**Background**

Workshops with hand-guided three-phase machines leave supply cables on the floor, where people trip on them and trolleys run over them. They need an enclosed retractable cable reel for the wall. The user pulls out what is needed, the reel holds that length, and afterwards it winds the cable home by itself.

**Goals**

- The cable's end reaches a machine 15 m from the reel. At least 1.5 m always hangs out, ready to grasp.
- The cable can be held at any length to within 0.5 m, and released without touching the reel. A fitter can switch the holding off.
- The pull by hand stays between 20 and 80 N.
- The mouth follows the user through at least 120° to the sides.
- Factory cost is at most €75.

**Constraints**

- 20,000 reels a year.
- Supply: 400 V, three phases, neutral and earth, from a fixed cable that arrives from below. Load: 3 kVA with the cable out, 2 kVA with it wound.
- At least 3 mm between live metal of different poles.
- IP42, indoors, with dust and drips.
- Existing wall fixings: two M8 or M10 bolts, one above the other, 251 mm apart.
- At most 450 mm high, 220 mm wide when facing the room, and 550 mm out from the wall, without the hanging cable.
- At most 12 kg with cable, so that one fitter can hang it.
- It survives a 200 N tug on the cable in any direction, also with all the cable out.
- A later version will carry five-core cable 12 mm thick. The housing must have room to store 15 m of it.

The maker is a mid-sized electrical equipment firm. It has a press shop, moulding, machining, wiring and test benches, and regular suppliers of castings, rubber, springs, fasteners, cable, electronics, sheet-metal work and surface treatment.

The designer's answer:

**What the hand and the wall ask**

The reel has two hard moments: a tug with all the cable out, and the stopper's arrival at the end of a rewind. For jerks I raise the 200 N tug to 250 N. With about 100 N of weight, the wall bracket then carries 350 N downward.

At 400 V, 3 kVA is 4.3 A. The wound reel needs only 2 kVA, but a breaker set for 4.3 A would pass that current then too, so I check the heat at 4.3 A.

**A cable one fitter can lift**

Five cores of 2.5 mm² weigh about 0.25 kg/m, so 18 m is 4.5 kg. Five cores of 1 mm² (H05VV-F 5G1, 8 mm across) weigh 2.2 kg. The reel comes to an estimated 10.0 kg with the thin cable. The thick one would make it 12.3 kg, over the limit, and costs more copper. I take 5G1. But EN 50565-2 doesn't recommend H05VV-F for industrial buildings, so a tougher type such as H05BQ-F must replace it, with its size and weight checked.

Three loaded cores of 15.5 m at 19.5 mΩ/m and 4.3 A give off 17 W when wound. Windows in the drum's flanges help to cool the cable.

The drum is 200 mm across the core and 100 mm between flanges. Twelve turns at 104 mm radius and eleven at 110.8 mm store 15.5 m. The later 12 mm cable fits as 8, 7 and 8 turns, 16.8 m. The flanges reach 164 mm radius, 49 mm above today's top layer, because nothing guides the cable and it can heap up.

**The spring goes inside the core**

A spring beside the drum would add its 40 mm strip and a 3 mm wall to the 186 mm width. That makes 229 mm, against 220 allowed. So the rear half of the core is the spring's case, and the front half holds the slip rings and the cable's terminals.

The spring is 14 m of 40 x 0.8 mm strip. It fills 11,200 of the case's 23,700 mm², about half, which leaves room to wind up. It has 33 turns: 4 of preload, 23 of stroke and 6 spare. Its 2.6 to 6.2 N·m give 2.6/0.111 = 23 N at the start and 6.2/0.104 = 60 N at the end, before friction.

The axle stands still and the drum turns on it. The axle is 20 mm drawn bar in free-cutting steel, used at its drawn h9 size. Its rear end has flats for a spanner, and a lock plate screwed to the shell holds them.

**Holding without touching the reel**

A friction brake would need a lever at the reel. A ratchet that the cable itself works does not.

Two arcs of teeth, half a turn apart, turn with the drum. The zinc pawl's tip stands 32 mm from the drum's axis when a small spring centres it. The plain gaps are at 29 mm radius and pass under it; the teeth, at 42 mm, tilt it. Pulled out, it trails over the teeth. If the user eases back now, it drops into a notch and props the drum. A further pull carries the arc past, the pawl centres, and the rewind then tilts it the other way, where it rides the tips on its round back. It can hold every 0.33 to 0.35 m.

The propping pawl's line passes 60·sin 25° = 25 mm from the axis, so it carries up to 6.2/0.025, about 245 N. That load crosses the rear shell beside the slot for the pawl's peg. The floor is therefore 4.5 mm thick there, and the slot's ends are widely rounded. Hooking the pawl spring to a second peg holds the pawl clear and switches the latch off.

**Five poles off a turning drum**

Rings stacked along the axle at 12 mm pitch need 60 mm. That is all the depth between the drum's web and the shell's floor, with none left for leads. Flat concentric rings need far less depth. They are 0.8 mm brass on a flame-retardant nylon carrier, with barriers between them. From a ring's edge to the next ring's tab is 3.6 mm.

Each brush is a phosphor bronze leaf with a copper contact, pressing with about 2 N. Earth has two, so it stays closed if one lifts.

**Swivel and bracket**

The housing hangs between two upright pins set 125 mm behind the drum's axis, inside its outline. Pins behind the rim would lengthen the lever from mouth to pivot from about 314 to 394 mm, and push the reel further into the room.

The bracket is a U of 35 x 5 mm bar. Its weakest section is at two 6 mm holes in the arm, 80 mm from the pin: 350 N x 80 mm over 23 x 5²/6 = 96 mm³ gives 292 MPa. S235 would yield, so it is S355. With the housing swung 90° aside, its tilt also pushes the arm sideways with (250 x 314 + 100 x 125)/325 = 280 N. That adds 280 x 80/763 = 29 MPa.

**Mouth and stopper**

Two waisted acetal rollers leave 15 mm between them, enough for the later cable, and stop a 42 mm rubber ball. Two bolted jaws inside the ball squeeze the cable from 8 to 6.8 mm, so the rubber lies between the blow and the clamp. At the drum end, the cable passes over a horn and half round a snubber, both of 25 mm radius, before its clamp.

**Keeping wires and drips from the rings**

The mouth is open, so the rings get a chamber of their own. A collar on the drum runs 5 mm deep inside a skirt of the front shell with 1.6 mm of gap, and a probe would have to turn a corner to enter. The shells overlap at the seam, which has a drain at the bottom. The supply enters from below through a grommet. A fixed cable shouldn't flex with the swivel, so a flexible lead from a wall box must link them; it isn't in the model yet.

**Making 20,000 a year within the cost**

A steel housing 1 mm thick would weigh about 3.1 kg against 1.3 kg in plastic, and would need its wells, posts and bosses added. Moulded ABS V0 shells, 3 mm thick, include them all. That decides the material.

Drum halves, lid, carrier and brush holder are moulded in glass-filled nylon. The pawl is die cast, the bracket, rings and brushes are stamped, and the pins are cold headed. Cover, grommet and label serve both sides from one tool each. The drum runs greased on the axle without bushes.

The main spring comes banded from a spring works. Cable, terminal blocks, receptacles, contact rivets, circlips, shims and screws are also bought.

**Order of assembly**

1. Fit the rings to their carrier, fold their claws and push on the leads.
2. Screw the drum halves together; wind, clamp and connect the cable; fit the carrier.
3. Put in the spring with its axle and close the lid. Its four screws are unevenly spaced, so it fits only in two positions half a turn apart, which are the same to the pawl. Fit shims and circlips.
4. Fit brushes and supply terminals to the front shell.
5. Lay pawl, drum, mouth guides and rollers in the rear shell, and close the housing.
6. Fit washers, bracket and pins.
7. Bolt the stopper on 2 m from the cable's end.
8. Preload the spring by four turns, screw down the lock plate and hook on the pawl spring.
9. Test, then fit grommets and covers.

**Check against the brief**

- Reach 15 m: met, 15.5 + 2 = 17.5 m. Hanging end 1.5 m: met, 2 m.
- Holding within 0.5 m: met, 0.35 m at most; the ABS shell's creep under the pawl's 245 N, and the jolt of a catch, are to be tested. Release by the cable and switching off: met.
- Pull 20 to 80 N: 23 to 60 N calculated; to be tested with friction.
- Swivel 120°: met, 180°.
- Load: 3 kVA out is met, with 4.3 A in 1 mm² cores, good for about 10 A. For 2 kVA wound, the cable's warming, estimated at 20 K at 4.3 A, is to be tested.
- 3 mm between poles: met, 3.6 mm.
- IP42: doubtful, as 1 mm objects must stay out and the collar's gap is 1.6 mm. It must be narrowed below 1 mm or sealed, then tested.
- Wall bolts: met, 10.5 mm holes 251 mm apart.
- Size: met, 374 mm high, 186 mm wide and about 475 mm out, over the stopper.
- 12 kg: estimated 10.0 kg without a rewind brake, to be weighed with it.
- 200 N tug: the bracket holds by calculation, at 321 of 355 MPa, to be reworked with the brake's weight. The plastic posts, pivot blocks and cable clamps are to be tested.
- Later cable: room met, 16.8 m. Stopper, grommets, horn, snubber and drum clamp must change for it, and that reel will exceed 12 kg unless it is lightened.
- €75: not costed; parts and labour must be priced, brake included. Plastic shells, thin cable, shared covers and the plain axle serve it.

One weak spot can't stay, and a safe rewind is missed: if the cable is let go far out, its loose end can whip round and hit someone. Before release the drum must get a brake that limits its speed, tested by letting go with all the cable out. Shoes that the drum itself flings outward are too weak. At a cable speed of 2 m/s the drum turns at 19 rad/s, and 0.2 kg of shoes at 100 mm radius press with 7 N. With a friction of 0.3 that brakes with 0.2 N·m, against the spring's 2.6 to 6.2. Still to be worked out are the safe speed and a brake geared up from the drum, with its room, weight and cost, that can take up to 4.4 N·m x 145 rad, about 640 J, in each rewind. The model below still lacks this brake.

Two others stay open. The drum has no bushes to replace, so its hubs need a wear test, and bushes if they fail it. There is no thermal cut-out, so the reel must be wired behind a motor-protective breaker set to 4.3 A. The buyer has yet to say whether every site can have one; if not, a cut-out must go in.

design.py (build123d, millimetres) builds the pieces and their assembly, and ends with product, the parts list, where each made piece names the folder of its shop programs. Its other words: bodies: what moves as one, the first standing still; joins: how the copies of a body hold; joints: a tree, each at 0 in the pose drawn; after: joints that move first; holds_by: the pair that keeps a setting, or hand, or load; flexible: thin and springy; stops: copies that meet at the end of a range; couples: gears, screws, belts and cables; springs: their two ends; cables: drawn only; order: each copy with the way it comes from, and how far; show: about six seconds of the product at work; stands: false if it is held, hung or bolted down; mounted: what a wall, door or bench holds; set: formed after fitting; comes_out: pulls right out; in_place: wound, tied or threaded where it sits; yearly: how many are made in a year; spec: the ratings, loads, sizes and flows of such a product. Part 1 of 2:

FILE: design.py
"""Wall-mounted spring-rewind cable reel: five poles, 15 + 2 m, with a latch and a swivel bracket."""
from functools import cache
from math import asin, atan2, cos, degrees, hypot, pi, radians, sin, sqrt, tan

from build123d import *

# Pieces of the housing and drum share one frame: Z along the axle toward the front, Y up, Z = 0 on the seam.
CUT = Mode.SUBTRACT
CENTRE = [(0, 0)]
PLAY, END_PLAY = 0.3, 1


def polar(r, angle, origin=(0, 0)):
    return origin[0] + r * cos(radians(angle)), origin[1] + r * sin(radians(angle))


# Shells; corners of the section are (r, z)
WALL, SHELL_R, SHELL_H = 3, 185, 80
SHOULDER, SHOULDER_R = (173.5, 70.5), 26
RING_GROOVE = (123, 77), (120, 74.5), (117, 77.5)
BEAD, BEAD_H = 2, 3
CHANNEL_R, CHANNEL_Z = 12.5, 77.5
POCKET_W, POCKET_Z, POCKET_R, POCKET_ANGLES = 18, 7, 178, (95, 204, 255)
RIM_SCREWS = [polar(POCKET_R, a) for a in POCKET_ANGLES]
BLOCK_X, BLOCK_Y, BLOCK_H = (90, 141), 157, 20
WELL_R, WELL_Z = 68, 66  # the well under each cover
FLOOR_Z = WELL_Z - WALL
DRIP_R, DRIP_H = 70.5, 1.5  # a lip round the well leads drips past the terminals
SPRUE_AT = (0, DRIP_R + 3)  # on a pad under the cover
SEAT_Z, BLOCK_SEAT_Z = 3, 12  # where the screws and nuts bear
LIP_H, RIB, RIB_Z = 2.5, 1.8, 64
REBATE, LIP_PLAY, LIP_T = 1, 0.7, 1.2  # the rear shell's lip has room for both shells' scatter in shrinkage
DRAIN_AT, DRAIN_D = (0, -SHELL_R), 4  # in the seam
PILOT, M4_HOLE, SCREW_HOLE = {2.9: 2.3, 3.5: 2.8, 4.2: 3.4}, 4.5, 3.8

# Nose: u runs out of the mouth from between the rollers, v up across it
NOSE_AT, NOSE_TILT, NOSE_BACK = (-189, 106), 23, (-120, 175.5)
NOSE_FACE, NOSE_TOP, NOSE_BOTTOM, NOSE_H = 24, 46.5, -46, 47.5
NOSE_DRAFT, FACE_DRAFT, NOSE_EDGE, BLEND = 10, 4, 9, 3
MOUTH_H, MOUTH_TOP, MOUTH_BOTTOM = 34, (39, 33), (-40.5, -35.5)  # v of each lip at the seam and at its corners
GUIDE_H, GUIDE_T, GUIDE_V, GUIDE_U = 33, 1.6, 42.6, (-14, 20.6)
ROLLER_PITCH, POST_HOLE = 40, 12.5
ROLLER_WAIST, ROLLER_R, ROLLER_H = 12.5, 15, 31
ROLLER_BORE = [(8.8, 0), (9.2, ROLLER_H)]  # it follows the posts' draft, and bears at both ends
ROLLER_GROOVE = [(10.8, ROLLER_H), (10.9, 21), (12.1, 21), (12.9, ROLLER_H)]  # cores out each end


def nose(u, v):
    return polar(v, 90 + NOSE_TILT, polar(u, 180 + NOSE_TILT, NOSE_AT))


ROLLERS = [nose(0, side * ROLLER_PITCH / 2) for side in (1, -1)]

# Bracket and pivots
BAR_W, BAR_T = 35, 5
BAR_BEND = 7.5  # 1.5 thicknesses for S355
ARM_Y, BACK_X, PIVOT_X = 160, 228, 125
WALL_HOLE, WALL_PITCH = 10.5, 251
SMALL_HOLE, ARM_HOLES = 6, (205, 8.5)
PIN_D, PIN_L, PIN_HEAD, PIN_Y = 10, 25, (15, 3.5), ARM_Y + BAR_T + PLAY
PIN_RECESS = (1.6, 8, 2)
THRUST_D, THRUST_T = 33, 2.5
PIVOT_SCREW_Y = 149.5
PIVOT_SCREWS = [(PIVOT_X, side * PIVOT_SCREW_Y) for side in (1, -1)]
SWIVEL = 90  # each way, until the housing lies along the wall

# Covers: the front one over the terminals, and the same over the latch
COVER_R, COVER_TOP, COVER_WALL = 82, 92.5, 2.5
CROWN_R, CROWN_APEX = 470, 94.3
COVER_SEAT, COVER_SCREW_R = 84.5, 74
COVER_SCREWS = [polar(COVER_SCREW_R, a) for a in range(45, 360, 90)]
LABEL_R, LABEL_T, LABEL_Z, NIB_R = 38, 0.5, 91.7, 3
BLANK_Y, BLANK_D = 53.5, 17.5
GROMMET_Y, GROMMET_T, GROMMET_SQUEEZE = -75, 8, 0.5

# Cable and stopper. The cable is 5G1. The winding space, rollers and channel have room for 5G2.5, 13.9 across;
# stopper, grommets, horn, snubber and drum clamp are sized for 5G1 only.
CABLE_D = 8
BALL_R, BALL_RINGS, NECK_D, NECK_END = 21, (8, -3, -14), 16.5, 32
# Two jaws in a pocket at the back of the ball are bolted across a gap; their ribs squeeze the cable from 8 to 6.8
JAW_SIZE, JAW_AT, JAW_PITCH, JAW_GAP, JAW_SEAT, JAW_BITE = (10, 24, 8.5), 2.5, 15.4, 0.8, 3.5, 0.6
POCKET_GRIP = 0.5  # the rubber pocket is so much smaller than the jaws
BALL_AT, DROOP = nose(sqrt((BALL_R + ROLLER_WAIST) ** 2 - (ROLLER_PITCH / 2) ** 2), 0), 50
TAIL = [(-250, 43), (-263, 5), (-267, -35), (-263, -87), (-249, -138), (-222, -182)]  # the start of the 2 m that stay outside

# Drum: it runs greased on the axle, in its front hub and in the spring lid
AXLE_D = 20  # drawn bar h9, for DIN 471 circlips
CORE_R, FLANGE_R, DRUM_H, FLANGE_RIB = 100, 164, 50, 4
HUB_D, BORE, HUB_Z, THRUST_Z = 27, AXLE_D + PLAY, 36, -54.5
CASE_R, LID_Z, LID_R = 87.5, -44, 96.3
TIE_R, TIE_DEPTH, DOWEL_AT, DOWEL_D = 92, 20, (0, -45), 7
TIE_ANGLES = (60, 160, 240, 340)  # unevenly spaced, so that the lid fits only with its teeth timed to the horn
DRUM_GATE, GATE_RELIEF = (0, -HUB_D), (11, 0.8)  # the ring drum is relieved over the stub of the spring drum's sprue
TIES = [polar(TIE_R, a) for a in TIE_ANGLES]
LAYERS = [(CORE_R + CABLE_D * (0.5 + 0.85 * k), turns) for k, turns in enumerate((12, 11))]  # radius and turns of the cable
TURNS, STROKE = sum(n for r, n in LAYERS), sum(2 * pi * r * n for r, n in LAYERS)
# From its clamp the cable goes half round a snubber, out through a grommet into a bay, and over a horn onto the core.
# Fully out it still lies on the horn, and the pawl is clear of the teeth.
BEND_R, SNUBBER_Z, HORN_ANGLE = 25, 22, 143
HORN_AT, CABLE_R = polar(CORE_R - BEND_R, HORN_ANGLE), BEND_R + CABLE_D / 2
BAY_X, BAY_Y, BAY_H = -20, 33, 21
ENTRY_Z, ENTRY_D, ENTRY_FLANGE = 12, 11, (13.5, 2.5)
# A collar on the drum runs inside a skirt of the front shell: a labyrinth round the collector's room, wide enough for play and swelling
COLLAR_R, COLLAR_Z, SKIRT_R, SKIRT_Z = 98.6, 60, 100.2, 55

# Axle and its lock. The axle's shoulders space the shells, and two circlips keep the drum's end play
LOCK_Z, LOCK_T, LOCK_SIZE, LOCK_CORNER = -77, 3, (70, 32), 6
LOCK_SCREWS = [(-26, 0), (26, 0)]
AXLE_ENDS, FLATS = (LOCK_Z - LOCK_T - 8, FLOOR_Z - 1), 16  # flats for a 16 mm spanner
SPIGOT_D, SOCKET_Z, BOSS_Z = 14, 52, -59
SHIM, CLIP_T, GROOVE_D, GROOVE_W = (AXLE_D + 0.1, 28, 1), 1.2, 19, 1.3  # DIN 988 and DIN 471, size 20
SHIMS_Z = [HUB_Z + END_PLAY, THRUST_Z - SHIM[2]]
CLIPS_Z = [SHIMS_Z[0] + SHIM[2], SHIMS_Z[1] - CLIP_T]
GROOVES_Z = [CLIPS_Z[0] + CLIP_T - GROOVE_W, CLIPS_Z[1]]
SLOT_W, SLOT_X, SAW_D = 1.6, 5.5, 20

# Main spring, from a spring works, in a keeper band that stays on: 2.6 to 6.2 N m; of its 33 turns 4 are preload, 23 stroke and 6 spare
STRIP_W, STRIP_T, STRIP_Z = 40, 0.8, -43.5
SPRING_Z, TONGUE_W, BAND_W, BAND_T = STRIP_Z + STRIP_W / 2, 22, 20, 0.6
HOOK_R, HOOK_LEG, FIRST_R, LAST_R = 3.6, 12, 13, CASE_R - 2.2
OPEN_TURNS, PACKED_TURNS, PACK_PITCH = 9, 25, 0.9
PACK_R = LAST_R - PACKED_TURNS * PACK_PITCH
COILS = [FIRST_R + (PACK_R - FIRST_R) * k / (2 * OPEN_TURNS) for k in range(2 * OPEN_TURNS)]
COILS += [PACK_R + PACK_PITCH * k / 2 for k in range(2 * PACKED_TURNS + 1)]
HOOK_ANGLE = degrees(asin(HOOK_R / (FIRST_R - HOOK_R)))
INNER_LEG = (FIRST_R - HOOK_R) * cos(radians(HOOK_ANGLE)) - SLOT_X
SPRING_BENDS = [(HOOK_R, 90 + HOOK_ANGLE), *[((a + b) / 2, 180) for a, b in zip(COILS, COILS[1:])], (HOOK_R, -180)]

# Latch. The pawl is too long to pass upright, and between the arcs of teeth its spring centres it. Pulled out, it trails
# with its point in the notches, and props the drum if that turns back. Rewinding, it leans the other way and rides the
# tips on its round back, which lets the drum turn either way. It catches every half turn, 0.35 m
NOTCHES, TOOTH_PITCH, FIRST_TOOTH = 3, 15, -10
TOOTH_TOP, UNDERCUT, LEAD_TOOTH = 3, 2, 8  # degrees
TIP_R, ROOT_R, GAP_R, TOOTH_Z = 42, 36.3, 29, -61.5
PAWL_AT, PAWL_L, PAWL_T, POINT_R = (0, 60), 29, 8, 0.8
PAWL_HUB, PAWL_BORE, PAWL_SWING = 21, 14, 55
PAWL_RIBS, PAWL_WASHER = (30, 100, 160), (4.3, 20, 1.25)
# The slot for the pawl's peg lies between the post and the axle, so its ends are widely rounded and a pad thickens the floor
PEG_SLOT_R, PEG_SLOT_W, PEG_SLOT_ANGLE = 16.5, 13, PAWL_SWING - 10
PAD_R, PAD_H = 34, 1.5
PAWL_Z = -FLOOR_Z + 0.2
PAWL_POST_Z = PAWL_Z + PAWL_T + 0.2
PEG_D, PEG_R, PEG_ANGLE, PEG_Z, ANCHOR_R = 4.3, 13, 255, LOCK_Z + 0.5, 43  # the pegs taper to 4, where a clip bites on each
PEG_AT = polar(PEG_R, PEG_ANGLE, PAWL_AT)
ANCHORS = [polar(ANCHOR_R, PEG_ANGLE + a, PAWL_AT) for a in (0, PAWL_SWING)]  # latch on, latch off
COIL_D, COIL_WIRE, COIL_Z, HOOK_IN = 6, 0.6, -71, 2.2  # the hooks' crowns lie so far beyond the pegs' centres
COIL_L = ANCHOR_R - PEG_R + 2 * HOOK_IN
RETAINER, RETAINER_Z = (3.7, 11.5, 1), -75.5

# Collector: the innermost ring is earth, and has two brushes
RING_W, RING_T, RING_Z, RING_PITCH = 6, 0.8, 31, 12
RINGS = [22 + k * RING_PITCH for k in range(5)]
TAB_W, TAB_END, TAB_IN = 6.3, 18, 2  # 6.3 x 0.8 flat tab, IEC 61210
TAB_DETENT, BRUSH_DETENT = (1.8, 4.5), (1.4, 3.2)  # the hole that a receptacle locks in, and how far it is from the tip
CLAW_PITCH, CLAW_L, TAB_BEND = 60, 3.5, 1.5 * RING_T
TAB_ANGLES = [90 - k * CLAW_PITCH for k in range(len(RINGS))]  # each ring's lead leaves in a row of its own
TRACK_Z = RING_Z + RING_T
CARRIER_R, CARRIER_Z, BARRIER_H = 96, RING_Z - WALL, 3
CARRIER_SCREWS = [polar(86, a) for a in range(45, 360, 90)]
HOLDER_AT, HOLDER_SIZE, HOLDER_Z, HOLDER_TOP = (23.5, 14), (113, 76), 44, 55
HOLDER_SCREWS = [(0, 30), (50, -17), (-25, -17)]
BRUSH_X = [r + RING_W / 2 for r in RINGS] + [-RINGS[0] - RING_W / 2]
BRUSH_W, BRUSH_T = 4.8, 0.5  # 4.8 x 0.5 flat tab, IEC 61210
BRUSH_SLOPE, BRUSH_BEND, TOE = 18, 2, 4
BRUSH_FREE = 8.5  # degrees that it is bent further than it sits: 5 mm and 2.2 N on the ring
CONTACT_D, CONTACT_H, CONTACT_SHANK = 5, 2.5, 2.5  # the wearing part; it runs in contact grease
FOOT_W, FOOT_Y, FOOT_WALL = 8, (35, 44), 4
CHEEK_Y, CHEEK_L, CHEEK_H, CHEEK_GAP = 23, 4, 5, BRUSH_W + 0.2  # two cheeks keep each leaf over its ring
BRUSH_SCREW_Y, BRUSH_TAB_Y, BRUSH_HOLE = sum(FOOT_Y) / 2, 47.5, 3.1

# Terminals and cable clamps
POLES, TERMINAL_SIZE = (-24, -12, 0, 12, 24), (58, 20, 12)
TERMINAL_PITCH, TERMINAL_FOOT = 36, 4
SUPPLY_Y, SUPPLY_CLAMP, WINDOW_AT = 14, (0, -48), (24, 43)
DRUM_TERMINAL_X, DRUM_TERMINAL_Z, DRUM_CLAMP = 62, 10, (CABLE_R, 42)
DRUM_TERMINAL_SCREWS = [(DRUM_TERMINAL_X, side * TERMINAL_PITCH / 2) for side in (1, -1)]
CLAMP_PITCH, CLAMP_T, CLAMP_H, SADDLE = 24, 5, 9.5, 3
CLAMPS = [(SUPPLY_CLAMP, WELL_Z), (DRUM_CLAMP, WALL)]
LUG_H, LUG_REACH, LUG_GRIP = 7, 5, 0.06
BRUSH_LUG_Z, RING_LUG_Z = HOLDER_TOP + 1 - LUG_H / 2, TAB_END + LUG_H / 2


def pair(pitch, y, x=0):
    return [(x - pitch / 2, y), (x + pitch / 2, y)]


def posts(points, d, z0, z1, mode=Mode.ADD, draft=0.6):
    """Round bosses or cored holes, d across at z0 and narrowing toward z1."""
    radii = d / 2, d / 2 - abs(z1 - z0) * tan(radians(draft))
    with Locations(*[(x, y, (z0 + z1) / 2) for x, y in points]):
        Cone(*(radii if z1 > z0 else radii[::-1]), abs(z1 - z0), mode=mode)


def holes(points, d, z0, z1):
    with Locations(*[(x, y, (z0 + z1) / 2) for x, y in points]):
        Cylinder(d / 2, abs(z1 - z0), mode=CUT)


def pilots(points, screw, z0, z1):
    """Cored holes for tapping screws, open at z0."""
    posts(points, PILOT[screw], z0, z1, CUT)


def drafted(sketch, z0, z1, draft=0.6):
    """A sketch raised from z0 to z1, narrowing as it goes."""
    solids = [Solid.extrude_taper(f if f.normal_at().Z > 0 else -f, (0, 0, abs(z1 - z0)), draft) for f in sketch.faces()]
    return [Pos(Z=z0) * (s if z1 > z0 else s.mirror(Plane.XY)) for s in solids]


def turned(*points):
    """A solid of revolution about Z from (r, z) corners."""
    with BuildPart() as p:
        with BuildSketch(Plane.XZ):
            Polygon(*points, align=None)
        revolve(axis=Axis.Z)
    return p.part


def nose_outline(inset, face):
    with BuildSketch() as s:
        with BuildLine():
            back = ThreePointArc((0, SHELL_R - 0.3), NOSE_BACK, nose(NOSE_FACE + 10, NOSE_TOP))
            Polyline(back @ 1, nose(NOSE_FACE + 10, NOSE_BOTTOM), nose(-70, NOSE_BOTTOM), (0, CORE_R), back @ 0)
        make_face()
        if inset:
            offset(amount=-inset, kind=Kind.INTERSECTION)
        with Locations(nose(face + 20, 0)):
            Rectangle(40, 200, rotation=NOSE_TILT, mode=CUT)
    return s.sketch


def block_outline(inset=0):
    with BuildSketch() as s:
        with Locations((sum(BLOCK_X) / 2, 0)):
            Rectangle(BLOCK_X[1] - BLOCK_X[0] - 2 * inset, 2 * (BLOCK_Y - inset))
    return s.sketch


def channel_section(grow=0):
    with BuildSketch() as s:
        with BuildLine():
            bed = CenterArc((0, CHANNEL_Z), CHANNEL_R + grow, 185, 170)
            Polyline(bed @ 1, bed @ 1 + (bed % 1) * 8, bed @ 0 - (bed % 0) * 8, bed @ 0)
        make_face()
    return s.sketch


def dome_section(inset):
    start = (SHELL_R + 10 * (SHELL_R - SHOULDER[0]) / SHOULDER[1], -10)
    with BuildSketch() as section:
        with BuildLine():
            FilletPolyline(start, SHOULDER, RING_GROOVE[0], radius=SHOULDER_R)
            ThreePointArc(*RING_GROOVE)
            Polyline(RING_GROOVE[2], (COVER_R + 1, SHELL_H), (WELL_R + 0.5, SHELL_H), (WELL_R, WELL_Z), (-10, WELL_Z), (-10, -10), start)
        make_face()
        if inset:
            offset(amount=-inset)
        Rectangle(2 * SHELL_R, 2 * SHELL_H, align=Align.MIN, mode=Mode.INTERSECT)
    return section.sketch


def nose_form(inset):
    with BuildPart() as snout:
        add(drafted(nose_outline(inset, NOSE_FACE + 6 - inset), 0, NOSE_H - inset, NOSE_DRAFT))
        split(bisect_by=Plane((*nose(NOSE_FACE - inset, 0), 0), z_dir=(*polar(1, 180 + NOSE_TILT), tan(radians(FACE_DRAFT)))), keep=Keep.BOTTOM)
        edges = snout.faces().sort_by(Axis.Z)[-1].edges()
        fillet([edges.sort_by_distance((*at, NOSE_H))[0] for at in (NOSE_BACK, nose(0, NOSE_BOTTOM))], NOSE_EDGE - inset)
        if not inset:
            rim = snout.faces().sort_by_distance((*nose(NOSE_FACE, 0), MOUTH_H / 2))[0]
            fillet([e for e in rim.edges() if e.center().Z > 1], 2.5)
    return snout.part


@cache
def shell_form(inset=0):
    """The outside of a shell, or what lies inset below it."""
    with BuildSketch() as pockets:
        for angle in POCKET_ANGLES:
            with Locations(polar(POCKET_R + 10, angle)):
                SlotCenterToCenter(20, POCKET_W + 2 * inset, rotation=angle)
    with BuildPart() as p:
        with BuildSketch(Plane.XZ):
            add(dome_section(inset))
        revolve(axis=Axis.Z)
        add(nose_form(inset))
        add(drafted(block_outline(inset), 0, BLOCK_H - inset))
        with BuildSketch(Plane.XZ.offset(WELL_R - 6 - inset)):
            add(channel_section(inset))
        extrude(amount=SHELL_R, mode=CUT)
        add(drafted(pockets.sketch, SHELL_H, POCKET_Z - inset, 1.5), mode=CUT)
        crease = [(*polar(SHELL_R - 4 - inset, 158), 20), (*polar(SHELL_R - 7 - inset, 152), NOSE_H - 2 - inset), *[(*polar(SHELL_R - 8 - inset, a), NOSE_H - inset) for a in (130, 103)]]
        fillet([p.edges().sort_by_distance(point)[0] for point in crease], BLEND + inset)  # the nose blends into the dome
        posts(RIM_SCREWS, 9 + 2 * inset, POCKET_Z + 1, SEAT_Z - inset, CUT)
        posts(ROLLERS, POST_HOLE + 2 * inset, NOSE_H + 1, SEAT_Z - inset, CUT, 1)
        posts(PIVOT_SCREWS, 11 + 2 * inset, BLOCK_H + 1, BLOCK_SEAT_Z - inset, CUT)
    return p.part


def shell_openings():
    """The mouth, the seats of the pivot pins, and the drain."""
    with BuildPart() as p:
        with BuildSketch(Plane((*nose(14, 0), 0), x_dir=(*polar(1, 90 + NOSE_TILT), 0), z_dir=(*polar(1, NOSE_TILT), 0))):
            with BuildLine():
                for middle, corner in (MOUTH_TOP, MOUTH_BOTTOM):
                    ThreePointArc((corner, -MOUTH_H), (middle, 0), (corner, MOUTH_H))
                for z in (MOUTH_H, -MOUTH_H):
                    Line((MOUTH_TOP[1], z), (MOUTH_BOTTOM[1], z))
            fillet(make_face().vertices(), 3)
        extrude(amount=-20)
        with Locations(*PIVOT_SCREWS):
            Cylinder(PIN_D / 2, PIN_L, rotation=(90, 0, 0))
        with Locations(DRAIN_AT):
            Cylinder(DRAIN_D / 2, 4 * WALL, rotation=(90, 0, 0))
    return p.part


def lip_band(outer, inner):
    """A strip along the seam, between two insets, that stops short of the mouth, the screws and the drain."""
    with BuildSketch() as s:
        for inset, mode in ((outer, Mode.ADD), (inner, CUT)):
            Circle(SHELL_R - inset, mode=mode)
            add([nose_outline(inset, NOSE_FACE - inset), block_outline(inset)], mode=mode)
        gap = 0 if inner > WALL else 0.5
        with Locations(*RIM_SCREWS, *PIVOT_SCREWS, DRAIN_AT):
            Circle(12 + gap, mode=CUT)
        with Locations(nose(NOSE_FACE, 0)):
            Rectangle(24 + gap, 120, rotation=NOSE_TILT, mode=CUT)
    return s.sketch

@cache
def shell():
    """What the two shells have in common."""
    with BuildPart() as ribs:
        with BuildSketch(mode=Mode.PRIVATE) as spokes:
            with PolarLocations(WELL_R + 51, 8, 22.5):
                Rectangle(100, RIB + 0.2)
        add(drafted(spokes.sketch, SHELL_H, RIB_Z))
        with BuildSketch(mode=Mode.PRIVATE) as cheek:
            with Locations(NOSE_AT):
                Rectangle(RIB + 0.2, 100, rotation=NOSE_TILT)
        add(drafted(cheek.sketch, NOSE_H, GUIDE_H))
        with BuildSketch(mode=Mode.PRIVATE) as cradles:  # they carry the pins, and stand under the screws' heads
            with Locations(*[(PIVOT_X + 2, side * (PIVOT_SCREW_Y - 4)) for side in (1, -1)]):
                Rectangle(30, WALL)
        add(drafted(cradles.sketch, BLOCK_H, 0))
        posts(COVER_SCREWS, 8, SHELL_H, WELL_Z + 1)
        add(shell_form(1), mode=Mode.INTERSECT)
    with BuildPart() as p:
        with BuildSketch():
            Circle(SHELL_R + BEAD)
            add(nose_outline(-BEAD, NOSE_FACE + 1.5))
        extrude(amount=BEAD_H, taper=20)
        with Locations(nose(NOSE_FACE, NOSE_BOTTOM)):  # the seam's bead leaves the lower lip plain
            Box(20, 30, 2 * BEAD_H, rotation=(0, 0, NOSE_TILT), mode=CUT)
        with BuildSketch(mode=Mode.PRIVATE) as gusset:
            Polygon(nose(NOSE_FACE - 1, NOSE_BOTTOM + 1), polar(SHELL_R - 1, 167), polar(SHELL_R - 2.5, 158.5), align=None)
        add(drafted(gusset.sketch, 0, 4, 2))
        add(shell_form())
        add(shell_form(WALL), mode=CUT)
        add(ribs.part)
        with BuildSketch(Plane.XY.offset(SHELL_H)):
            Circle(DRIP_R)
            Circle(DRIP_R - 1.5, mode=CUT)
            with Locations((0, -WELL_R)):
                Rectangle(2 * CHANNEL_R + 4, 20, mode=CUT)
            with Locations(SPRUE_AT):
                Circle(4)
        extrude(amount=DRIP_H)
        add(shell_openings(), mode=CUT)
        posts(ROLLERS, POST_HOLE + 2, NOSE_H + 0.2, NOSE_H - 1.3, CUT, 45)
        holes(RIM_SCREWS + ROLLERS + PIVOT_SCREWS, M4_HOLE, 0, BLOCK_H)
        pilots(COVER_SCREWS, 3.5, SHELL_H, WELL_Z)
    return p.part


def clamp_seat(x, y, z):
    """Two bosses and a saddle for a cable clamp, on a floor at z."""
    posts(pair(CLAMP_PITCH, y, x), 7.5, z - 1, z + CLAMP_H)
    with Locations((x, y, z + SADDLE / 2)):
        Box(14, 2, SADDLE)
    pilots(pair(CLAMP_PITCH, y, x), 3.5, z + CLAMP_H, z - WALL)


def make_front_shell():
    with BuildPart() as skirt:
        add(turned((SKIRT_R, SKIRT_Z), (SKIRT_R + 1.4, SKIRT_Z), (SKIRT_R + 1.65, SHELL_H), (SKIRT_R - 0.25, SHELL_H)))
        add(shell_form(1), mode=Mode.INTERSECT)
    with BuildPart() as p:
        add([shell(), skirt.part])
        extrude(lip_band(REBATE, WALL + 0.5), LIP_H + 0.3, dir=(0, 0, 1), mode=CUT)
        # Axle socket, bosses and wire window
        posts(CENTRE, SPIGOT_D + 2 * WALL, FLOOR_Z + 1, SOCKET_Z)
        posts(CENTRE, SPIGOT_D + 0.2, SOCKET_Z, FLOOR_Z, CUT)
        posts(HOLDER_SCREWS, 7.5, FLOOR_Z + 1, HOLDER_Z + WALL)
        pilots(HOLDER_SCREWS, 3.5, HOLDER_Z + WALL, FLOOR_Z)
        posts(pair(TERMINAL_PITCH, SUPPLY_Y), 6.5, FLOOR_Z + 1, FLOOR_Z - 7)
        holes(pair(TERMINAL_PITCH, SUPPLY_Y), PILOT[2.9], FLOOR_Z - 7, WELL_Z)
        clamp_seat(*SUPPLY_CLAMP, WELL_Z)
        with BuildSketch(Plane.XY.offset(FLOOR_Z)):
            with Locations(WINDOW_AT):
                SlotOverall(40, 12)
        extrude(amount=WALL, mode=CUT)
    return p.part


def make_rear_shell():
    with BuildPart() as p:
        add(shell().mirror(Plane.XY))
        extrude(lip_band(REBATE + LIP_PLAY, REBATE + LIP_PLAY + LIP_T), LIP_H, dir=(0, 0, 1))
        # Nut seats
        for points, z in ((RIM_SCREWS + ROLLERS, -SEAT_Z), (PIVOT_SCREWS, -BLOCK_SEAT_Z)):
            with BuildSketch(Plane.XY.offset(z)):
                with Locations(*points):
                    Circle(6)
                    RegularPolygon(3.6, 6, major_radius=False, mode=CUT)
            extrude(amount=-3)
        # Axle boss, lock bosses, pawl post with its pad, spring anchors and the slot that limits the pawl
        posts(CENTRE, HUB_D, -FLOOR_Z - 1, BOSS_Z)
        posts(CENTRE, HUB_D, -FLOOR_Z - 1, LOCK_Z)
        posts(CENTRE, BORE + 0.2, LOCK_Z, BOSS_Z, CUT, 0.5)
        posts(LOCK_SCREWS + [PAWL_AT], 9, -FLOOR_Z - 1, LOCK_Z)
        posts([PAWL_AT], PAWL_BORE - PLAY, -FLOOR_Z - 1, PAWL_POST_Z)
        with BuildSketch(mode=Mode.PRIVATE) as pad:
            with Locations(PAWL_AT):
                Circle(PAD_R)
            Circle(WELL_R + WALL - 0.5, mode=Mode.INTERSECT)
        add(drafted(pad.sketch, -WELL_Z, -WELL_Z - PAD_H, 45))
        with BuildSketch(mode=Mode.PRIVATE) as braces:  # they lie along the forces of the pawl and of the lock plate
            for angle in PAWL_RIBS:
                with Locations(polar(10, angle, PAWL_AT)):
                    Rectangle(20, WALL, rotation=angle)
            with Locations(*LOCK_SCREWS):
                Rectangle(2.4, 28)
            Circle(WELL_R + 1.5, mode=Mode.INTERSECT)
        add(drafted(braces.sketch, -FLOOR_Z - 1, LOCK_Z + 0.5))
        holes(LOCK_SCREWS + [PAWL_AT], PILOT[4.2], LOCK_Z, PAWL_POST_Z)
        posts(ANCHORS, PEG_D, -FLOOR_Z - 1, PEG_Z)
        with BuildSketch(Plane.XY.offset(-WELL_Z - PAD_H)):
            with BuildLine(mode=Mode.PRIVATE):
                arc = CenterArc(PAWL_AT, PEG_SLOT_R, PEG_ANGLE - PEG_SLOT_ANGLE, 2 * PEG_SLOT_ANGLE)
            SlotArc(arc, PEG_SLOT_W)
        extrude(amount=WALL + PAD_H, mode=CUT)
    return p.part


def cover_form(inset=0):
    """A shallow spherical crown with a flat middle and a rounded rim."""
    r, top = COVER_R - inset, COVER_TOP - inset
    with BuildPart() as p:
        with BuildSketch(Plane.XZ) as section:
            Polygon((0, SHELL_H), (r, SHELL_H), (r - 0.6, top), (0, top), align=None)
            with Locations((0, CROWN_APEX - CROWN_R)):
                Circle(CROWN_R - inset, mode=Mode.INTERSECT)
            fillet(section.vertices().sort_by(Axis.X)[-2], 4.5 - inset)
        revolve(axis=Axis.Z)
    return p.part


def label_outline(grow=0):
    with BuildSketch() as s:
        Circle(LABEL_R + grow)
        with Locations(*pair(2 * LABEL_R, 0)):
            Circle(NIB_R - grow, mode=CUT)
    return s.sketch


def make_cover():
    with BuildPart() as blank:
        posts([(0, BLANK_Y)], BLANK_D + 0.5, COVER_TOP + 1, COVER_SEAT, draft=5)
        add(cover_form(1), mode=CUT)
    with BuildPart() as room:
        add(cover_form(COVER_WALL))
        posts(COVER_SCREWS, 12.5, COVER_TOP, SHELL_H, CUT)
    with BuildPart() as p:
        add(cover_form())
        with Locations((0, 0, COVER_TOP - 1)):  # a bead round the label
            Torus(LABEL_R + 2, 1.6)
        add(room.part, mode=CUT)
        posts(COVER_SCREWS, 7.6, COVER_TOP, COVER_SEAT, CUT)
        holes(COVER_SCREWS, SCREW_HOLE, SHELL_H, COVER_SEAT)
        holes(CENTRE, 2 * (DRIP_R + PLAY), SHELL_H, SHELL_H + DRIP_H + PLAY)
        extrude(Pos(Z=LABEL_Z) * label_outline(0.4), 2, dir=(0, 0, 1), mode=CUT)
        add(blank.part, mode=CUT)
        # Tongue over the supply channel
        with BuildSketch() as tongue:
            with Locations((0, GROMMET_Y - GROMMET_T / 2 - 2)):
                RectangleRounded(2 * CHANNEL_R - 1, 4, 1)
        add(drafted(tongue.sketch, SHELL_H, 86, 1) + drafted(tongue.sketch, SHELL_H, SHELL_H - 2, 1))
        # One rib presses the grommet down, the other keeps it against the tongue
        for y, z in ((GROMMET_Y, SHELL_H), (GROMMET_Y + GROMMET_T / 2 + RIB / 2, SHELL_H - 2)):
            with BuildSketch() as rib:
                with Locations((0, y)):
                    Rectangle(2 * CHANNEL_R - 2, RIB)
            add(drafted(rib.sketch, 86.8, z))
    return p.part


def make_label():
    with BuildPart() as p:
        extrude(label_outline(), LABEL_T, dir=(0, 0, 1))
    return p.part


def make_grommet():
    """Closes the channel under the cover. The installer pierces the front one; its wall is then squeezed 10 to 22% round the cable."""
    with BuildPart() as p:
        with BuildSketch():
            add(channel_section(GROMMET_SQUEEZE))
            Rectangle(4 * CHANNEL_R, 2 * (SHELL_H + GROMMET_SQUEEZE), mode=Mode.INTERSECT)
        extrude(amount=GROMMET_T)
        holes([(0, CHANNEL_Z - 5)], CABLE_D - 1, 1.5, GROMMET_T)
    return p.part


def make_bracket():
    with BuildPart() as p:
        with BuildSketch():
            RectangleRounded(2 * (BACK_X + BAR_T), 2 * (ARM_Y + BAR_T), BAR_BEND + BAR_T)
            RectangleRounded(2 * BACK_X, 2 * ARM_Y, BAR_BEND, mode=CUT)
        extrude(amount=BAR_W / 2, both=True)
        with BuildSketch(Plane.XZ):
            with Locations((PIVOT_X + BACK_X / 2, 0)):
                SlotCenterToCenter(BACK_X, BAR_W)
            with Locations((PIVOT_X, 0)):
                Circle(WALL_HOLE / 2, mode=CUT)
            with Locations(*[(ARM_HOLES[0], side * ARM_HOLES[1]) for side in (1, -1)]):
                Circle(SMALL_HOLE / 2, mode=CUT)
        extrude(amount=ARM_Y + BAR_T, both=True, mode=Mode.INTERSECT)
        with BuildSketch(Plane.YZ.offset(BACK_X)):  # for M10 or M8 wall bolts
            with Locations(*pair(WALL_PITCH, 0)):
                Circle(WALL_HOLE / 2)
            Circle(SMALL_HOLE / 2)
        extrude(amount=BAR_T, mode=CUT)
    return p.part


def make_pivot_pin():
    """The pivot screw passes through its cross hole and keeps it in. A screwdriver recess lies in line with that hole."""
    with BuildPart() as p:
        Cylinder(PIN_HEAD[0] / 2, PIN_HEAD[1], align=(Align.CENTER, Align.CENTER, Align.MIN))
        fillet(p.edges().sort_by(Axis.Z)[-1], 1.5)
        Cylinder(PIN_D / 2 - 0.05, PIN_L, align=(Align.CENTER, Align.CENTER, Align.MAX))
        chamfer(p.edges().sort_by(Axis.Z)[0], 0.6)
        with Locations((0, 0, PIN_HEAD[1] - PIN_RECESS[2] / 2)):
            Box(*PIN_RECESS, mode=CUT)
        with Locations((0, 0, PIVOT_SCREW_Y - PIN_Y)):
            Cylinder(M4_HOLE / 2, PIN_D, rotation=(90, 0, 0), mode=CUT)
    return p.part


def washer(bore, d, t):
    return turned((bore / 2, 0), (d / 2, 0), (d / 2, t), (bore / 2, t))


def make_thrust_washer():
    return washer(WALL_HOLE, THRUST_D, THRUST_T)


def guide_room(inset):
    """The channel through the mouth guide, along X."""
    with BuildPart() as p:
        with BuildSketch(Plane.YZ):
            Trapezoid(2 * (GUIDE_V - inset), GUIDE_H - inset, 90 - NOSE_DRAFT, align=(Align.CENTER, Align.MIN))
        extrude(amount=GUIDE_V, both=True)
        fillet(p.edges().filter_by(Axis.X).group_by(Axis.Z)[-1], 2.2 - inset)
    return p.part


def make_mouth_guide():
    """Half of the black lining of the mouth. It sits over the roller posts; X points out of the mouth."""
    with BuildPart() as p:
        add(guide_room(0))
        add(guide_room(GUIDE_T), mode=CUT)
        with BuildSketch(Plane.XZ):
            with Locations((sum(GUIDE_U) / 2, 0)):
                Trapezoid(GUIDE_U[1] - GUIDE_U[0], GUIDE_H + 1, 90 - FACE_DRAFT, align=(Align.CENTER, Align.MIN))
        extrude(amount=GUIDE_V + 1, both=True, mode=Mode.INTERSECT)
        holes([(0, side * ROLLER_PITCH / 2) for side in (1, -1)], POST_HOLE + 2 * WALL, ROLLER_H, GUIDE_H)
    return p.part


def make_roller():
    with BuildPart() as p:
        with BuildSketch(Plane.XZ):
            with BuildLine():
                waist = ThreePointArc((ROLLER_R, 3 - ROLLER_H), (ROLLER_WAIST, 0), (ROLLER_R, ROLLER_H - 3))
                end = [*ROLLER_BORE, *ROLLER_GROOVE, (ROLLER_R, ROLLER_H)]
                Polyline(waist @ 1, *end[::-1], *[(r, -z) for r, z in end[1:]], waist @ 0)
            make_face()
        revolve(axis=Axis.Z)
    return p.part


def make_stopper():
    """A rubber ball with a neck. It is the buffer between the rollers and the jaws that clamp the cable."""
    with BuildPart() as p:
        with BuildSketch(Plane.XZ):
            Circle(BALL_R)
            with Locations(*[polar(BALL_R - 0.8, degrees(asin(z / BALL_R))) for z in BALL_RINGS]):
                Circle(1.05)
            Polygon((0, 0), (NECK_D / 2 + 0.3, 0), (NECK_D / 2 - 0.3, NECK_END), (0, NECK_END), align=None)
            with Locations((CABLE_D / 2 - 0.1, 0)):
                Rectangle(BALL_R, 3 * NECK_END, align=(Align.MIN, Align.CENTER), mode=Mode.INTERSECT)
        revolve(axis=Axis.Z)
        fillet(p.faces().sort_by(Axis.Z)[-1].outer_wire().edges(), 1)
        add(stopper_pocket(), mode=CUT)
    return p.part


def stopper_pocket():
    length, width, high = JAW_SIZE
    with BuildPart() as p:
        with BuildSketch(Plane.YZ.offset(-high)):
            with Locations((0, JAW_AT)):
                RectangleRounded(width - POCKET_GRIP, length - POCKET_GRIP, 2.5)
        extrude(amount=4 * BALL_R)
    return p.part


def make_stopper_jaw():
    """X runs along the cable. The six-sided pockets take the nuts or the screws' heads."""
    length, width, high = JAW_SIZE
    screws = [(0, side * JAW_PITCH / 2) for side in (1, -1)]
    with BuildSketch() as plan:
        RectangleRounded(length, width, 2.5)
    with BuildSketch() as pockets:
        with Locations(*screws):
            RegularPolygon(2.95, 6, major_radius=False)
    with BuildPart() as p:
        add(drafted(plan.sketch, JAW_GAP / 2, high))
        add(drafted(pockets.sketch, high, JAW_SEAT), mode=CUT)
        holes(screws, 3.4, 0, JAW_SEAT)
        with BuildSketch():
            Rectangle(length, CABLE_D / 2 + 0.1, align=(Align.CENTER, Align.MIN))
            with Locations((0, CABLE_D / 2 - JAW_BITE + 1.2)):
                with GridLocations(3.2, 1, 3, 1):
                    Circle(1.2, mode=CUT)
        revolve(axis=Axis.X, mode=CUT)
    return p.part


# Drum, latch and collector
def drum_half():
    """Web, core and ribbed flange, with windows that cool the cable."""
    back = DRUM_H + WALL
    with BuildPart() as p:
        add(turned((BORE / 2, 0), (CORE_R - 0.6, 0), (CORE_R, DRUM_H), (FLANGE_R, DRUM_H), (FLANGE_R - 0.2, back + FLANGE_RIB), (FLANGE_R - 2.6, back + FLANGE_RIB),
                   (FLANGE_R - 2.8, back), (CORE_R - WALL, back), (CORE_R - WALL - 0.6, WALL), (BORE / 2, WALL)))
        fillet([p.edges().sort_by_distance(corner)[0] for corner in ((CORE_R, 0, DRUM_H), (CORE_R - WALL, 0, WALL))], 0.8)
        with BuildSketch(mode=Mode.PRIVATE) as ribs:
            with PolarLocations((CORE_R + FLANGE_R) / 2 + 1, 12):
                Rectangle(FLANGE_R - CORE_R - 5, 2.2)
        add(drafted(ribs.sketch, back - 1, back + FLANGE_RIB - 0.5, 1))
        with BuildSketch(Plane.XY.offset(DRUM_H)):
            with PolarLocations((CORE_R + FLANGE_R) / 2, 12, 15):
                RectangleRounded(26, 36, 6)
        extrude(amount=WALL, mode=CUT)
    return p.part


def cable_bay(grow=0):
    """The bay in the core where the cable comes out, or what lies grow behind its walls. One side is the horn."""
    with BuildSketch() as s:
        Polygon(HORN_AT, (HORN_AT[0], BAY_Y - grow), (BAY_X + grow, BAY_Y - grow), (BAY_X + grow, CORE_R + 10), polar(CORE_R + 10, HORN_ANGLE), align=None)
        with Locations(HORN_AT):
            Circle(BEND_R - grow, mode=CUT)
    return drafted(s.sketch, 0, BAY_H + grow)


def make_ring_drum():
    back = DRUM_H + WALL
    with BuildPart() as bay:
        add(cable_bay(WALL))
        Cylinder(CORE_R - WALL / 2, 2 * DRUM_H, mode=Mode.INTERSECT)
    with BuildSketch() as snubber:
        Circle(BEND_R)
        Circle(BEND_R - WALL, mode=CUT)
        with Locations((0, 5)):
            Rectangle(3 * BEND_R, BEND_R, align=(Align.CENTER, Align.MIN), mode=CUT)
    with BuildPart() as p:
        add([drum_half(), bay.part])
        add(cable_bay(), mode=CUT)
        fillet(p.edges().sort_by_distance((BAY_X, CORE_R - 2, BAY_H / 2))[0], WALL)
        with Locations((-CABLE_R, BAY_Y - WALL / 2, ENTRY_Z)):
            Cylinder(ENTRY_D / 2, 2 * WALL, rotation=(90, 0, 0), mode=CUT)
        add(drafted(snubber.sketch, 1, SNUBBER_Z))
        add(turned((CORE_R - WALL, back), (COLLAR_R, back), (COLLAR_R - 0.1, COLLAR_Z), (CORE_R - WALL + 0.1, COLLAR_Z)))
        posts(CENTRE, HUB_D, 1, HUB_Z)
        posts(CENTRE, HUB_D, 1, PLAY - WALL)  # a spigot and a dowel locate the spring drum
        posts([DOWEL_AT], DOWEL_D, 1, PLAY - WALL)
        posts([DRUM_GATE], GATE_RELIEF[0], 0, GATE_RELIEF[1], CUT, 45)
        posts(CENTRE, BORE + 0.75, -WALL, HUB_Z, CUT, 0.55)
        posts(CARRIER_SCREWS, 7.8, 1, CARRIER_Z)
        pilots(CARRIER_SCREWS, 3.5, CARRIER_Z, WALL)
        posts(DRUM_TERMINAL_SCREWS, 7, 1, DRUM_TERMINAL_Z)
        holes(DRUM_TERMINAL_SCREWS, PILOT[2.9], 0, DRUM_TERMINAL_Z)
        clamp_seat(*DRUM_CLAMP, WALL)
        holes(TIES, SCREW_HOLE, 0, WALL)
    return p.part


def make_spring_drum():
    with BuildPart() as case:
        add(turned((CASE_R, -1), (CASE_R + 3, -1), (CASE_R + 2.6, LID_Z), (CASE_R + 0.4, LID_Z)))
        with BuildSketch(mode=Mode.PRIVATE) as gap:
            with Locations(Rot(Z=HOOK_ANGLE) * Pos(CASE_R, 7)):
                Rectangle(20, 14)
        add(drafted(gap.sketch, LID_Z, 0), mode=CUT)
        posts([polar(0.9, HOOK_ANGLE + 90, polar(LAST_R + HOOK_R, HOOK_ANGLE))], 4.4, -1, LID_Z)  # the spring's outer hook goes round this
    with BuildPart() as p:
        add(drum_half().mirror(Plane.XY))
        add(case.part)
        with BuildSketch() as bridges:
            with Locations(*[Rot(Z=a) * Pos(TIE_R + 1) for a in TIE_ANGLES]):
                Rectangle(11, 8)
        add(drafted(bridges.sketch, -1, LID_Z))
        holes(CENTRE, HUB_D + 0.2, 0, -WALL)
        holes([DOWEL_AT], DOWEL_D + 0.3, 0, -WALL)
        pilots(TIES, 3.5, 0, -TIE_DEPTH)
        pilots(TIES, 3.5, LID_Z, -TIE_DEPTH - WALL)
    return p.part

def make_main_spring():
    with BuildPart() as p:
        with BuildSketch(Plane.XY.offset(STRIP_Z)):
            with BuildLine():
                sides = []
                for left in (STRIP_T / 2, -STRIP_T / 2):
                    first = last = Line((SLOT_X, left), (SLOT_X + INNER_LEG, left))
                    for r, angle in SPRING_BENDS:
                        last = JernArc(last @ 1, last % 1, r - left if angle > 0 else r + left, angle)
                    sides.append((first @ 0, Line(last @ 1, last @ 1 + (last % 1) * HOOK_LEG) @ 1))
                for ends in zip(*sides):
                    Line(*ends)
            make_face()
        extrude(amount=STRIP_W, dir=(0, 0, 1))
        for side in (1, -1):  # the inner end is cut down to a tongue
            holes(CENTRE, AXLE_D + 2, SPRING_Z + side * TONGUE_W / 2, SPRING_Z + side * STRIP_W)
        add(Pos(Z=SPRING_Z - BAND_W / 2) * washer(2 * LAST_R + 1, 2 * (LAST_R + BAND_T) + 1, BAND_W))
    return p.part


def make_spring_lid():
    """Closes the spring case, and carries two arcs of ratchet teeth."""
    corners, starts = [], (FIRST_TOOTH, FIRST_TOOTH + 180)
    for start in starts:
        corners.append(polar(GAP_R - 3, start))
        lead = start + NOTCHES * TOOTH_PITCH
        for a in range(start, lead, TOOTH_PITCH):
            corners += [polar(TIP_R, a), polar(TIP_R, a + TOOTH_TOP), polar(ROOT_R, a + TOOTH_PITCH + UNDERCUT)]
        corners += [polar(TIP_R, lead), polar(TIP_R, lead + LEAD_TOOTH), polar(GAP_R - 3, lead + LEAD_TOOTH + 6)]
    with BuildSketch() as ratchet:
        Polygon(*corners, align=None)
        Circle(GAP_R)
        fillet([v for v in ratchet.vertices() if abs(hypot(v.X, v.Y) - ROOT_R) < 0.1], POINT_R)  # the pawl's point nests here
    with BuildSketch() as hollow:
        for start in starts:
            Polygon(*CENTRE, *[polar(ROOT_R - 2.2, start + 5 + k * TOOTH_PITCH) for k in range(NOTCHES + 1)], polar(GAP_R - 3, start + NOTCHES * TOOTH_PITCH + LEAD_TOOTH), align=None)
        Circle(GAP_R - 2.6)
    with BuildSketch() as ribs:  # one behind each notch that the pawl props
        for start in starts:
            with PolarLocations(ROOT_R - 8.5, NOTCHES, start + TOOTH_PITCH - 3, NOTCHES * TOOTH_PITCH):
                Rectangle(15, RIB + 0.4)
    with BuildPart() as p:
        add(drafted(ratchet.sketch, LID_Z - 1, TOOTH_Z))
        add(drafted(hollow.sketch, TOOTH_Z, LID_Z - 1, 0.8), mode=CUT)
        add(drafted(ribs.sketch, LID_Z - 1, TOOTH_Z + 0.5))
        posts(CENTRE, 2 * LID_R, LID_Z, LID_Z - WALL)
        posts(CENTRE, HUB_D, LID_Z - 1, THRUST_Z)
        posts(CENTRE, BORE + 0.2, THRUST_Z, LID_Z, CUT, 0.55)
        holes(TIES, SCREW_HOLE, LID_Z, LID_Z - WALL)
    return p.part


def make_axle():
    rear, front = AXLE_ENDS
    r, spigot = AXLE_D / 2, (SPIGOT_D - 0.2) / 2
    with BuildPart() as p:
        add(turned((0, rear), (r - 1, rear), (r, rear + 1), (r, SOCKET_Z - 1), (r - 1, SOCKET_Z), (spigot, SOCKET_Z), (spigot, front - 1), (spigot - 1, front), (0, front)))
        add([Pos(Z=z) * washer(GROOVE_D, BORE, GROOVE_W) for z in GROOVES_Z], mode=CUT)
        with Locations(*[(0, y, rear) for y in (-FLATS, FLATS)]):
            Box(BORE, FLATS + 0.2, 2 * (LOCK_Z - rear), mode=CUT)
        with BuildSketch(Plane.XZ):  # the slot for the spring's tongue runs out between the journals
            with Locations((SLOT_X + SAW_D / 2, SPRING_Z)):
                SlotCenterToCenter(TONGUE_W, SAW_D, rotation=90)
        extrude(amount=SLOT_W / 2, both=True, mode=CUT)
    return p.part


def make_lock_plate():
    """Turns with the axle while a spanner preloads the spring, and is then screwed down."""
    with BuildSketch() as eye:
        Circle(BORE / 2)
        Rectangle(BORE, FLATS, mode=Mode.INTERSECT)
    with BuildPart() as p:
        with BuildSketch():
            RectangleRounded(*LOCK_SIZE, LOCK_CORNER)
            add(eye.sketch, mode=CUT)
        extrude(amount=LOCK_T)
        holes(LOCK_SCREWS, M4_HOLE, 0, LOCK_T)
    return p.part


def make_pawl():
    hub = PAWL_HUB / 2
    with BuildSketch() as claw:
        with BuildLine():
            back = TangentArc((-hub, 0), (0, -PAWL_L), tangent=(0, -1))
            Polyline(back @ 1, (2.5, -16), polar(hub, -45))
            ThreePointArc(polar(hub, -45), (0, hub), back @ 0)
        make_face()
        fillet(claw.vertices().sort_by(Axis.Y)[0], POINT_R)
    with BuildPart() as p:
        add(drafted(claw.sketch, 0, PAWL_T, 1.1))
        posts(CENTRE, PAWL_BORE + 0.6, PAWL_T, 0, CUT, 2.1)
        posts([polar(PEG_R, PEG_ANGLE)], PEG_D, 0, PEG_Z - PAWL_Z)
        posts([polar(PEG_R, PEG_ANGLE)], PEG_D + 1.2, PAWL_T, 2.5, CUT, 3)
    return p.part


def make_pawl_spring():
    bore, eye, coil = COIL_D - 2 * COIL_WIRE, (COIL_D - COIL_WIRE) / 2, 2 * HOOK_IN - 0.2
    with BuildPart() as p:
        add(Pos(Z=coil) * washer(bore, COIL_D, COIL_L - 2 * coil))
        add([Pos(0, COIL_WIRE / 2, z) * Rot(X=90) * washer(bore, COIL_D, COIL_WIRE) for z in (eye, COIL_L - eye)])
        Cylinder(COIL_D, COIL_L, align=(Align.CENTER, Align.CENTER, Align.MIN), mode=Mode.INTERSECT)
    return p.part


def make_ring_carrier():
    """A disc with slots for the rings' tabs and claws, and a barrier outside each ring."""
    with BuildPart() as p:
        add(Pos(Z=CARRIER_Z) * washer(HUB_D, 2 * CARRIER_R, WALL))
        for r in RINGS:
            edge, top = r + RING_W + 1, TRACK_Z + BARRIER_H
            add(turned((edge, RING_Z), (edge + 0.1, top), (edge + 1.9, top), (edge + 2, RING_Z)))
        with BuildSketch(Plane.XY.offset(CARRIER_Z)):
            for r in RINGS:
                with PolarLocations(r - TAB_IN + 0.25, 360 // CLAW_PITCH, TAB_ANGLES[0]):
                    Rectangle(RING_T + 0.9, TAB_W + 0.4)
        extrude(amount=WALL, mode=CUT)
        holes(CARRIER_SCREWS, SCREW_HOLE, CARRIER_Z, RING_Z)
    return p.part


def ring_tab(r, *ends):
    """A strip that leaves a ring inward, bends down and runs on through the (r, z) ends."""
    with BuildPart() as p:
        with BuildSketch(Plane.XZ):
            with BuildLine(mode=Mode.PRIVATE) as line:
                FilletPolyline((r + 1, RING_T / 2), (r - TAB_IN, RING_T / 2), *ends, radius=TAB_BEND)
            trace(line.line, RING_T)
        extrude(amount=TAB_W / 2, both=True)
    return p.part


CLAW_Z = -WALL - RING_T / 2
CLAW_END = CLAW_Z - CLAW_L + (2 - pi / 2) * TAB_BEND  # before it is folded


def ring(r, folded=True):
    """A flat slip ring of inner radius r. Its tab takes the lead, and five claws are folded over behind the carrier."""
    x = r - TAB_IN
    claw = ring_tab(r, (x, CLAW_Z), (x + CLAW_L, CLAW_Z)) if folded else ring_tab(r, (x, CLAW_END))
    with BuildPart() as p:
        add(ring_tab(r, (x, TAB_END - RING_Z)))
        with Locations((x, 0, TAB_END - RING_Z + TAB_DETENT[1])):
            Cylinder(TAB_DETENT[0] / 2, 2 * RING_T, rotation=(0, 90, 0), mode=CUT)
        add(washer(2 * r, 2 * (r + RING_W), RING_T))
        add([Rot(Z=a) * claw for a in range(CLAW_PITCH, 360, CLAW_PITCH)])
    return p.part


def make_ring_pe():
    return ring(RINGS[0])


def make_ring_n():
    return ring(RINGS[1])


def make_ring_l1():
    return ring(RINGS[2])


def make_ring_l2():
    return ring(RINGS[3])


def make_ring_l3():
    return ring(RINGS[4])


def make_brush_holder():
    top, screws = HOLDER_Z + WALL, [(x, BRUSH_SCREW_Y) for x in BRUSH_X]
    with BuildPart() as p:
        with BuildSketch(Plane.XY.offset(HOLDER_Z)):
            with Locations(HOLDER_AT):
                RectangleRounded(*HOLDER_SIZE, 6)
        extrude(amount=WALL)
        holes(CENTRE, BORE, HOLDER_Z, top)
        posts(screws, 6.2, top - 1, HOLDER_TOP)
        posts(screws, PILOT[2.9] + 0.3, HOLDER_TOP, HOLDER_Z, CUT)
        with BuildSketch(mode=Mode.PRIVATE) as walls:  # between the lugs, and between the feet: 9 of creepage from pole to pole
            with Locations(*[(x - RING_PITCH / 2, BRUSH_SCREW_Y + 2) for x in BRUSH_X[1:5]]):
                Rectangle(RIB, 20)
        add(drafted(walls.sketch, top - 1, HOLDER_TOP) + drafted(walls.sketch, HOLDER_Z, HOLDER_Z - FOOT_WALL))
        with BuildSketch(mode=Mode.PRIVATE) as cheeks:
            with Locations(*[point for x in BRUSH_X for point in pair(CHEEK_GAP + RIB, CHEEK_Y, x)]):
                Rectangle(RIB, CHEEK_L)
        add(drafted(cheeks.sketch, HOLDER_Z, HOLDER_Z - CHEEK_H))
        with Locations(*[(x, BRUSH_TAB_Y - 0.75, top) for x in BRUSH_X]):
            Box(BRUSH_W + 0.4, 3, 2 * WALL, mode=CUT)
        holes(HOLDER_SCREWS, SCREW_HOLE, HOLDER_Z, top)
    return p.part


# The brush's middle line, from toe to tab: (y, z) corners
TOE_Z, FOOT_Z = TRACK_Z + CONTACT_H + BRUSH_T / 2, HOLDER_Z - BRUSH_T / 2
BRUSH_LINE = [(-TOE, TOE_Z), (TOE, TOE_Z), (TOE + (FOOT_Z - TOE_Z) / tan(radians(BRUSH_SLOPE)), FOOT_Z), (BRUSH_TAB_Y, FOOT_Z), (BRUSH_TAB_Y, HOLDER_TOP + 1)]


def make_brush():
    with BuildPart() as p:
        with BuildSketch(Plane.YZ):
            with BuildLine(mode=Mode.PRIVATE) as line:
                FilletPolyline(*BRUSH_LINE, radius=BRUSH_BEND)
            trace(line.line, BRUSH_T)
        extrude(amount=BRUSH_W / 2, both=True)
        with Locations((0, BRUSH_SCREW_Y, FOOT_Z)):
            Box(FOOT_W, FOOT_Y[1] - FOOT_Y[0], BRUSH_T)
        holes([(0, BRUSH_SCREW_Y)], BRUSH_HOLE, HOLDER_Z - 1, HOLDER_Z)
        holes(CENTRE, CONTACT_SHANK, TOE_Z - 1, TOE_Z + 1)
        with Locations((0, BRUSH_TAB_Y, BRUSH_LINE[-1][1] - BRUSH_DETENT[1])):
            Cylinder(BRUSH_DETENT[0] / 2, 2 * BRUSH_T, rotation=(90, 0, 0), mode=CUT)
    return p.part


def make_cable_clamp():
    with BuildPart() as p:
        with BuildSketch(mode=Mode.PRIVATE) as s:
            SlotCenterToCenter(CLAMP_PITCH, 10)
        add(drafted(s.sketch, 0, CLAMP_T, 1))
        holes(pair(CLAMP_PITCH, 0), SCREW_HOLE, 0, CLAMP_T)
    return p.part


# Bought parts
def make_terminal_block():
    with BuildPart() as p:
        Box(*TERMINAL_SIZE, align=(Align.CENTER, Align.CENTER, Align.MIN))
        towers = [(x, y) for x in POLES for y in (-5, 5)]
        posts(towers, 6, TERMINAL_SIZE[2], TERMINAL_SIZE[2] + 4)
        holes(towers, 4, TERMINAL_SIZE[2] - 1, TERMINAL_SIZE[2] + 4)
        with Locations(*[(x, y, TERMINAL_SIZE[2] / 2) for x in POLES for y in (-10, 10)]):
            Cylinder(2, 8, rotation=(90, 0, 0), mode=CUT)
        holes(pair(TERMINAL_PITCH, 0), 3.2, 0, TERMINAL_FOOT)
        holes(pair(TERMINAL_PITCH, 0), 6, TERMINAL_FOOT, TERMINAL_SIZE[2])
    return p.part


def lug(w, t):
    """A flag receptacle for a flat tab, its crimp barrel along Y."""
    with BuildPart() as p:
        Box(w + 1.2, t + 1.6, LUG_H)
        with Locations((0, LUG_REACH / 2, 0)):
            Cylinder(1.7, LUG_REACH, rotation=(90, 0, 0))
        Box(w, t - LUG_GRIP, LUG_H, mode=CUT)
    return p.part


def make_contact_rivet():
    """As set, standing on its crowned head."""
    head, shank, top = CONTACT_D / 2, CONTACT_SHANK / 2, CONTACT_H + BRUSH_T
    return turned((0, 0), (head / 2, 0), (head, 0.3), (head, CONTACT_H), (shank, CONTACT_H), (shank, top), (1.5 * shank, top), (1.3 * shank, top + 0.7), (0, top + 0.7))


def make_drum_grommet():
    d, t = ENTRY_FLANGE
    with BuildPart() as p:
        add(Pos(Z=-t) * washer(CABLE_D - 1, d, WALL + 2 * t))
        add(washer(ENTRY_D, d, WALL), mode=CUT)
    return p.part


def make_circlip():
    with BuildPart() as p:
        with BuildSketch():
            with Locations((0, -0.5)):
                Circle(GROOVE_D / 2 + 2.1)
            with Locations((0, GROOVE_D / 2 + 1.5)):
                RectangleRounded(10, 5, 1.5)
            Circle(GROOVE_D / 2, mode=CUT)
            Rectangle(2, GROOVE_D, align=(Align.CENTER, Align.MIN), mode=CUT)
        extrude(amount=CLIP_T)
        holes(pair(6, GROOVE_D / 2 + 1.8), 2, 0, CLIP_T)
    return p.part
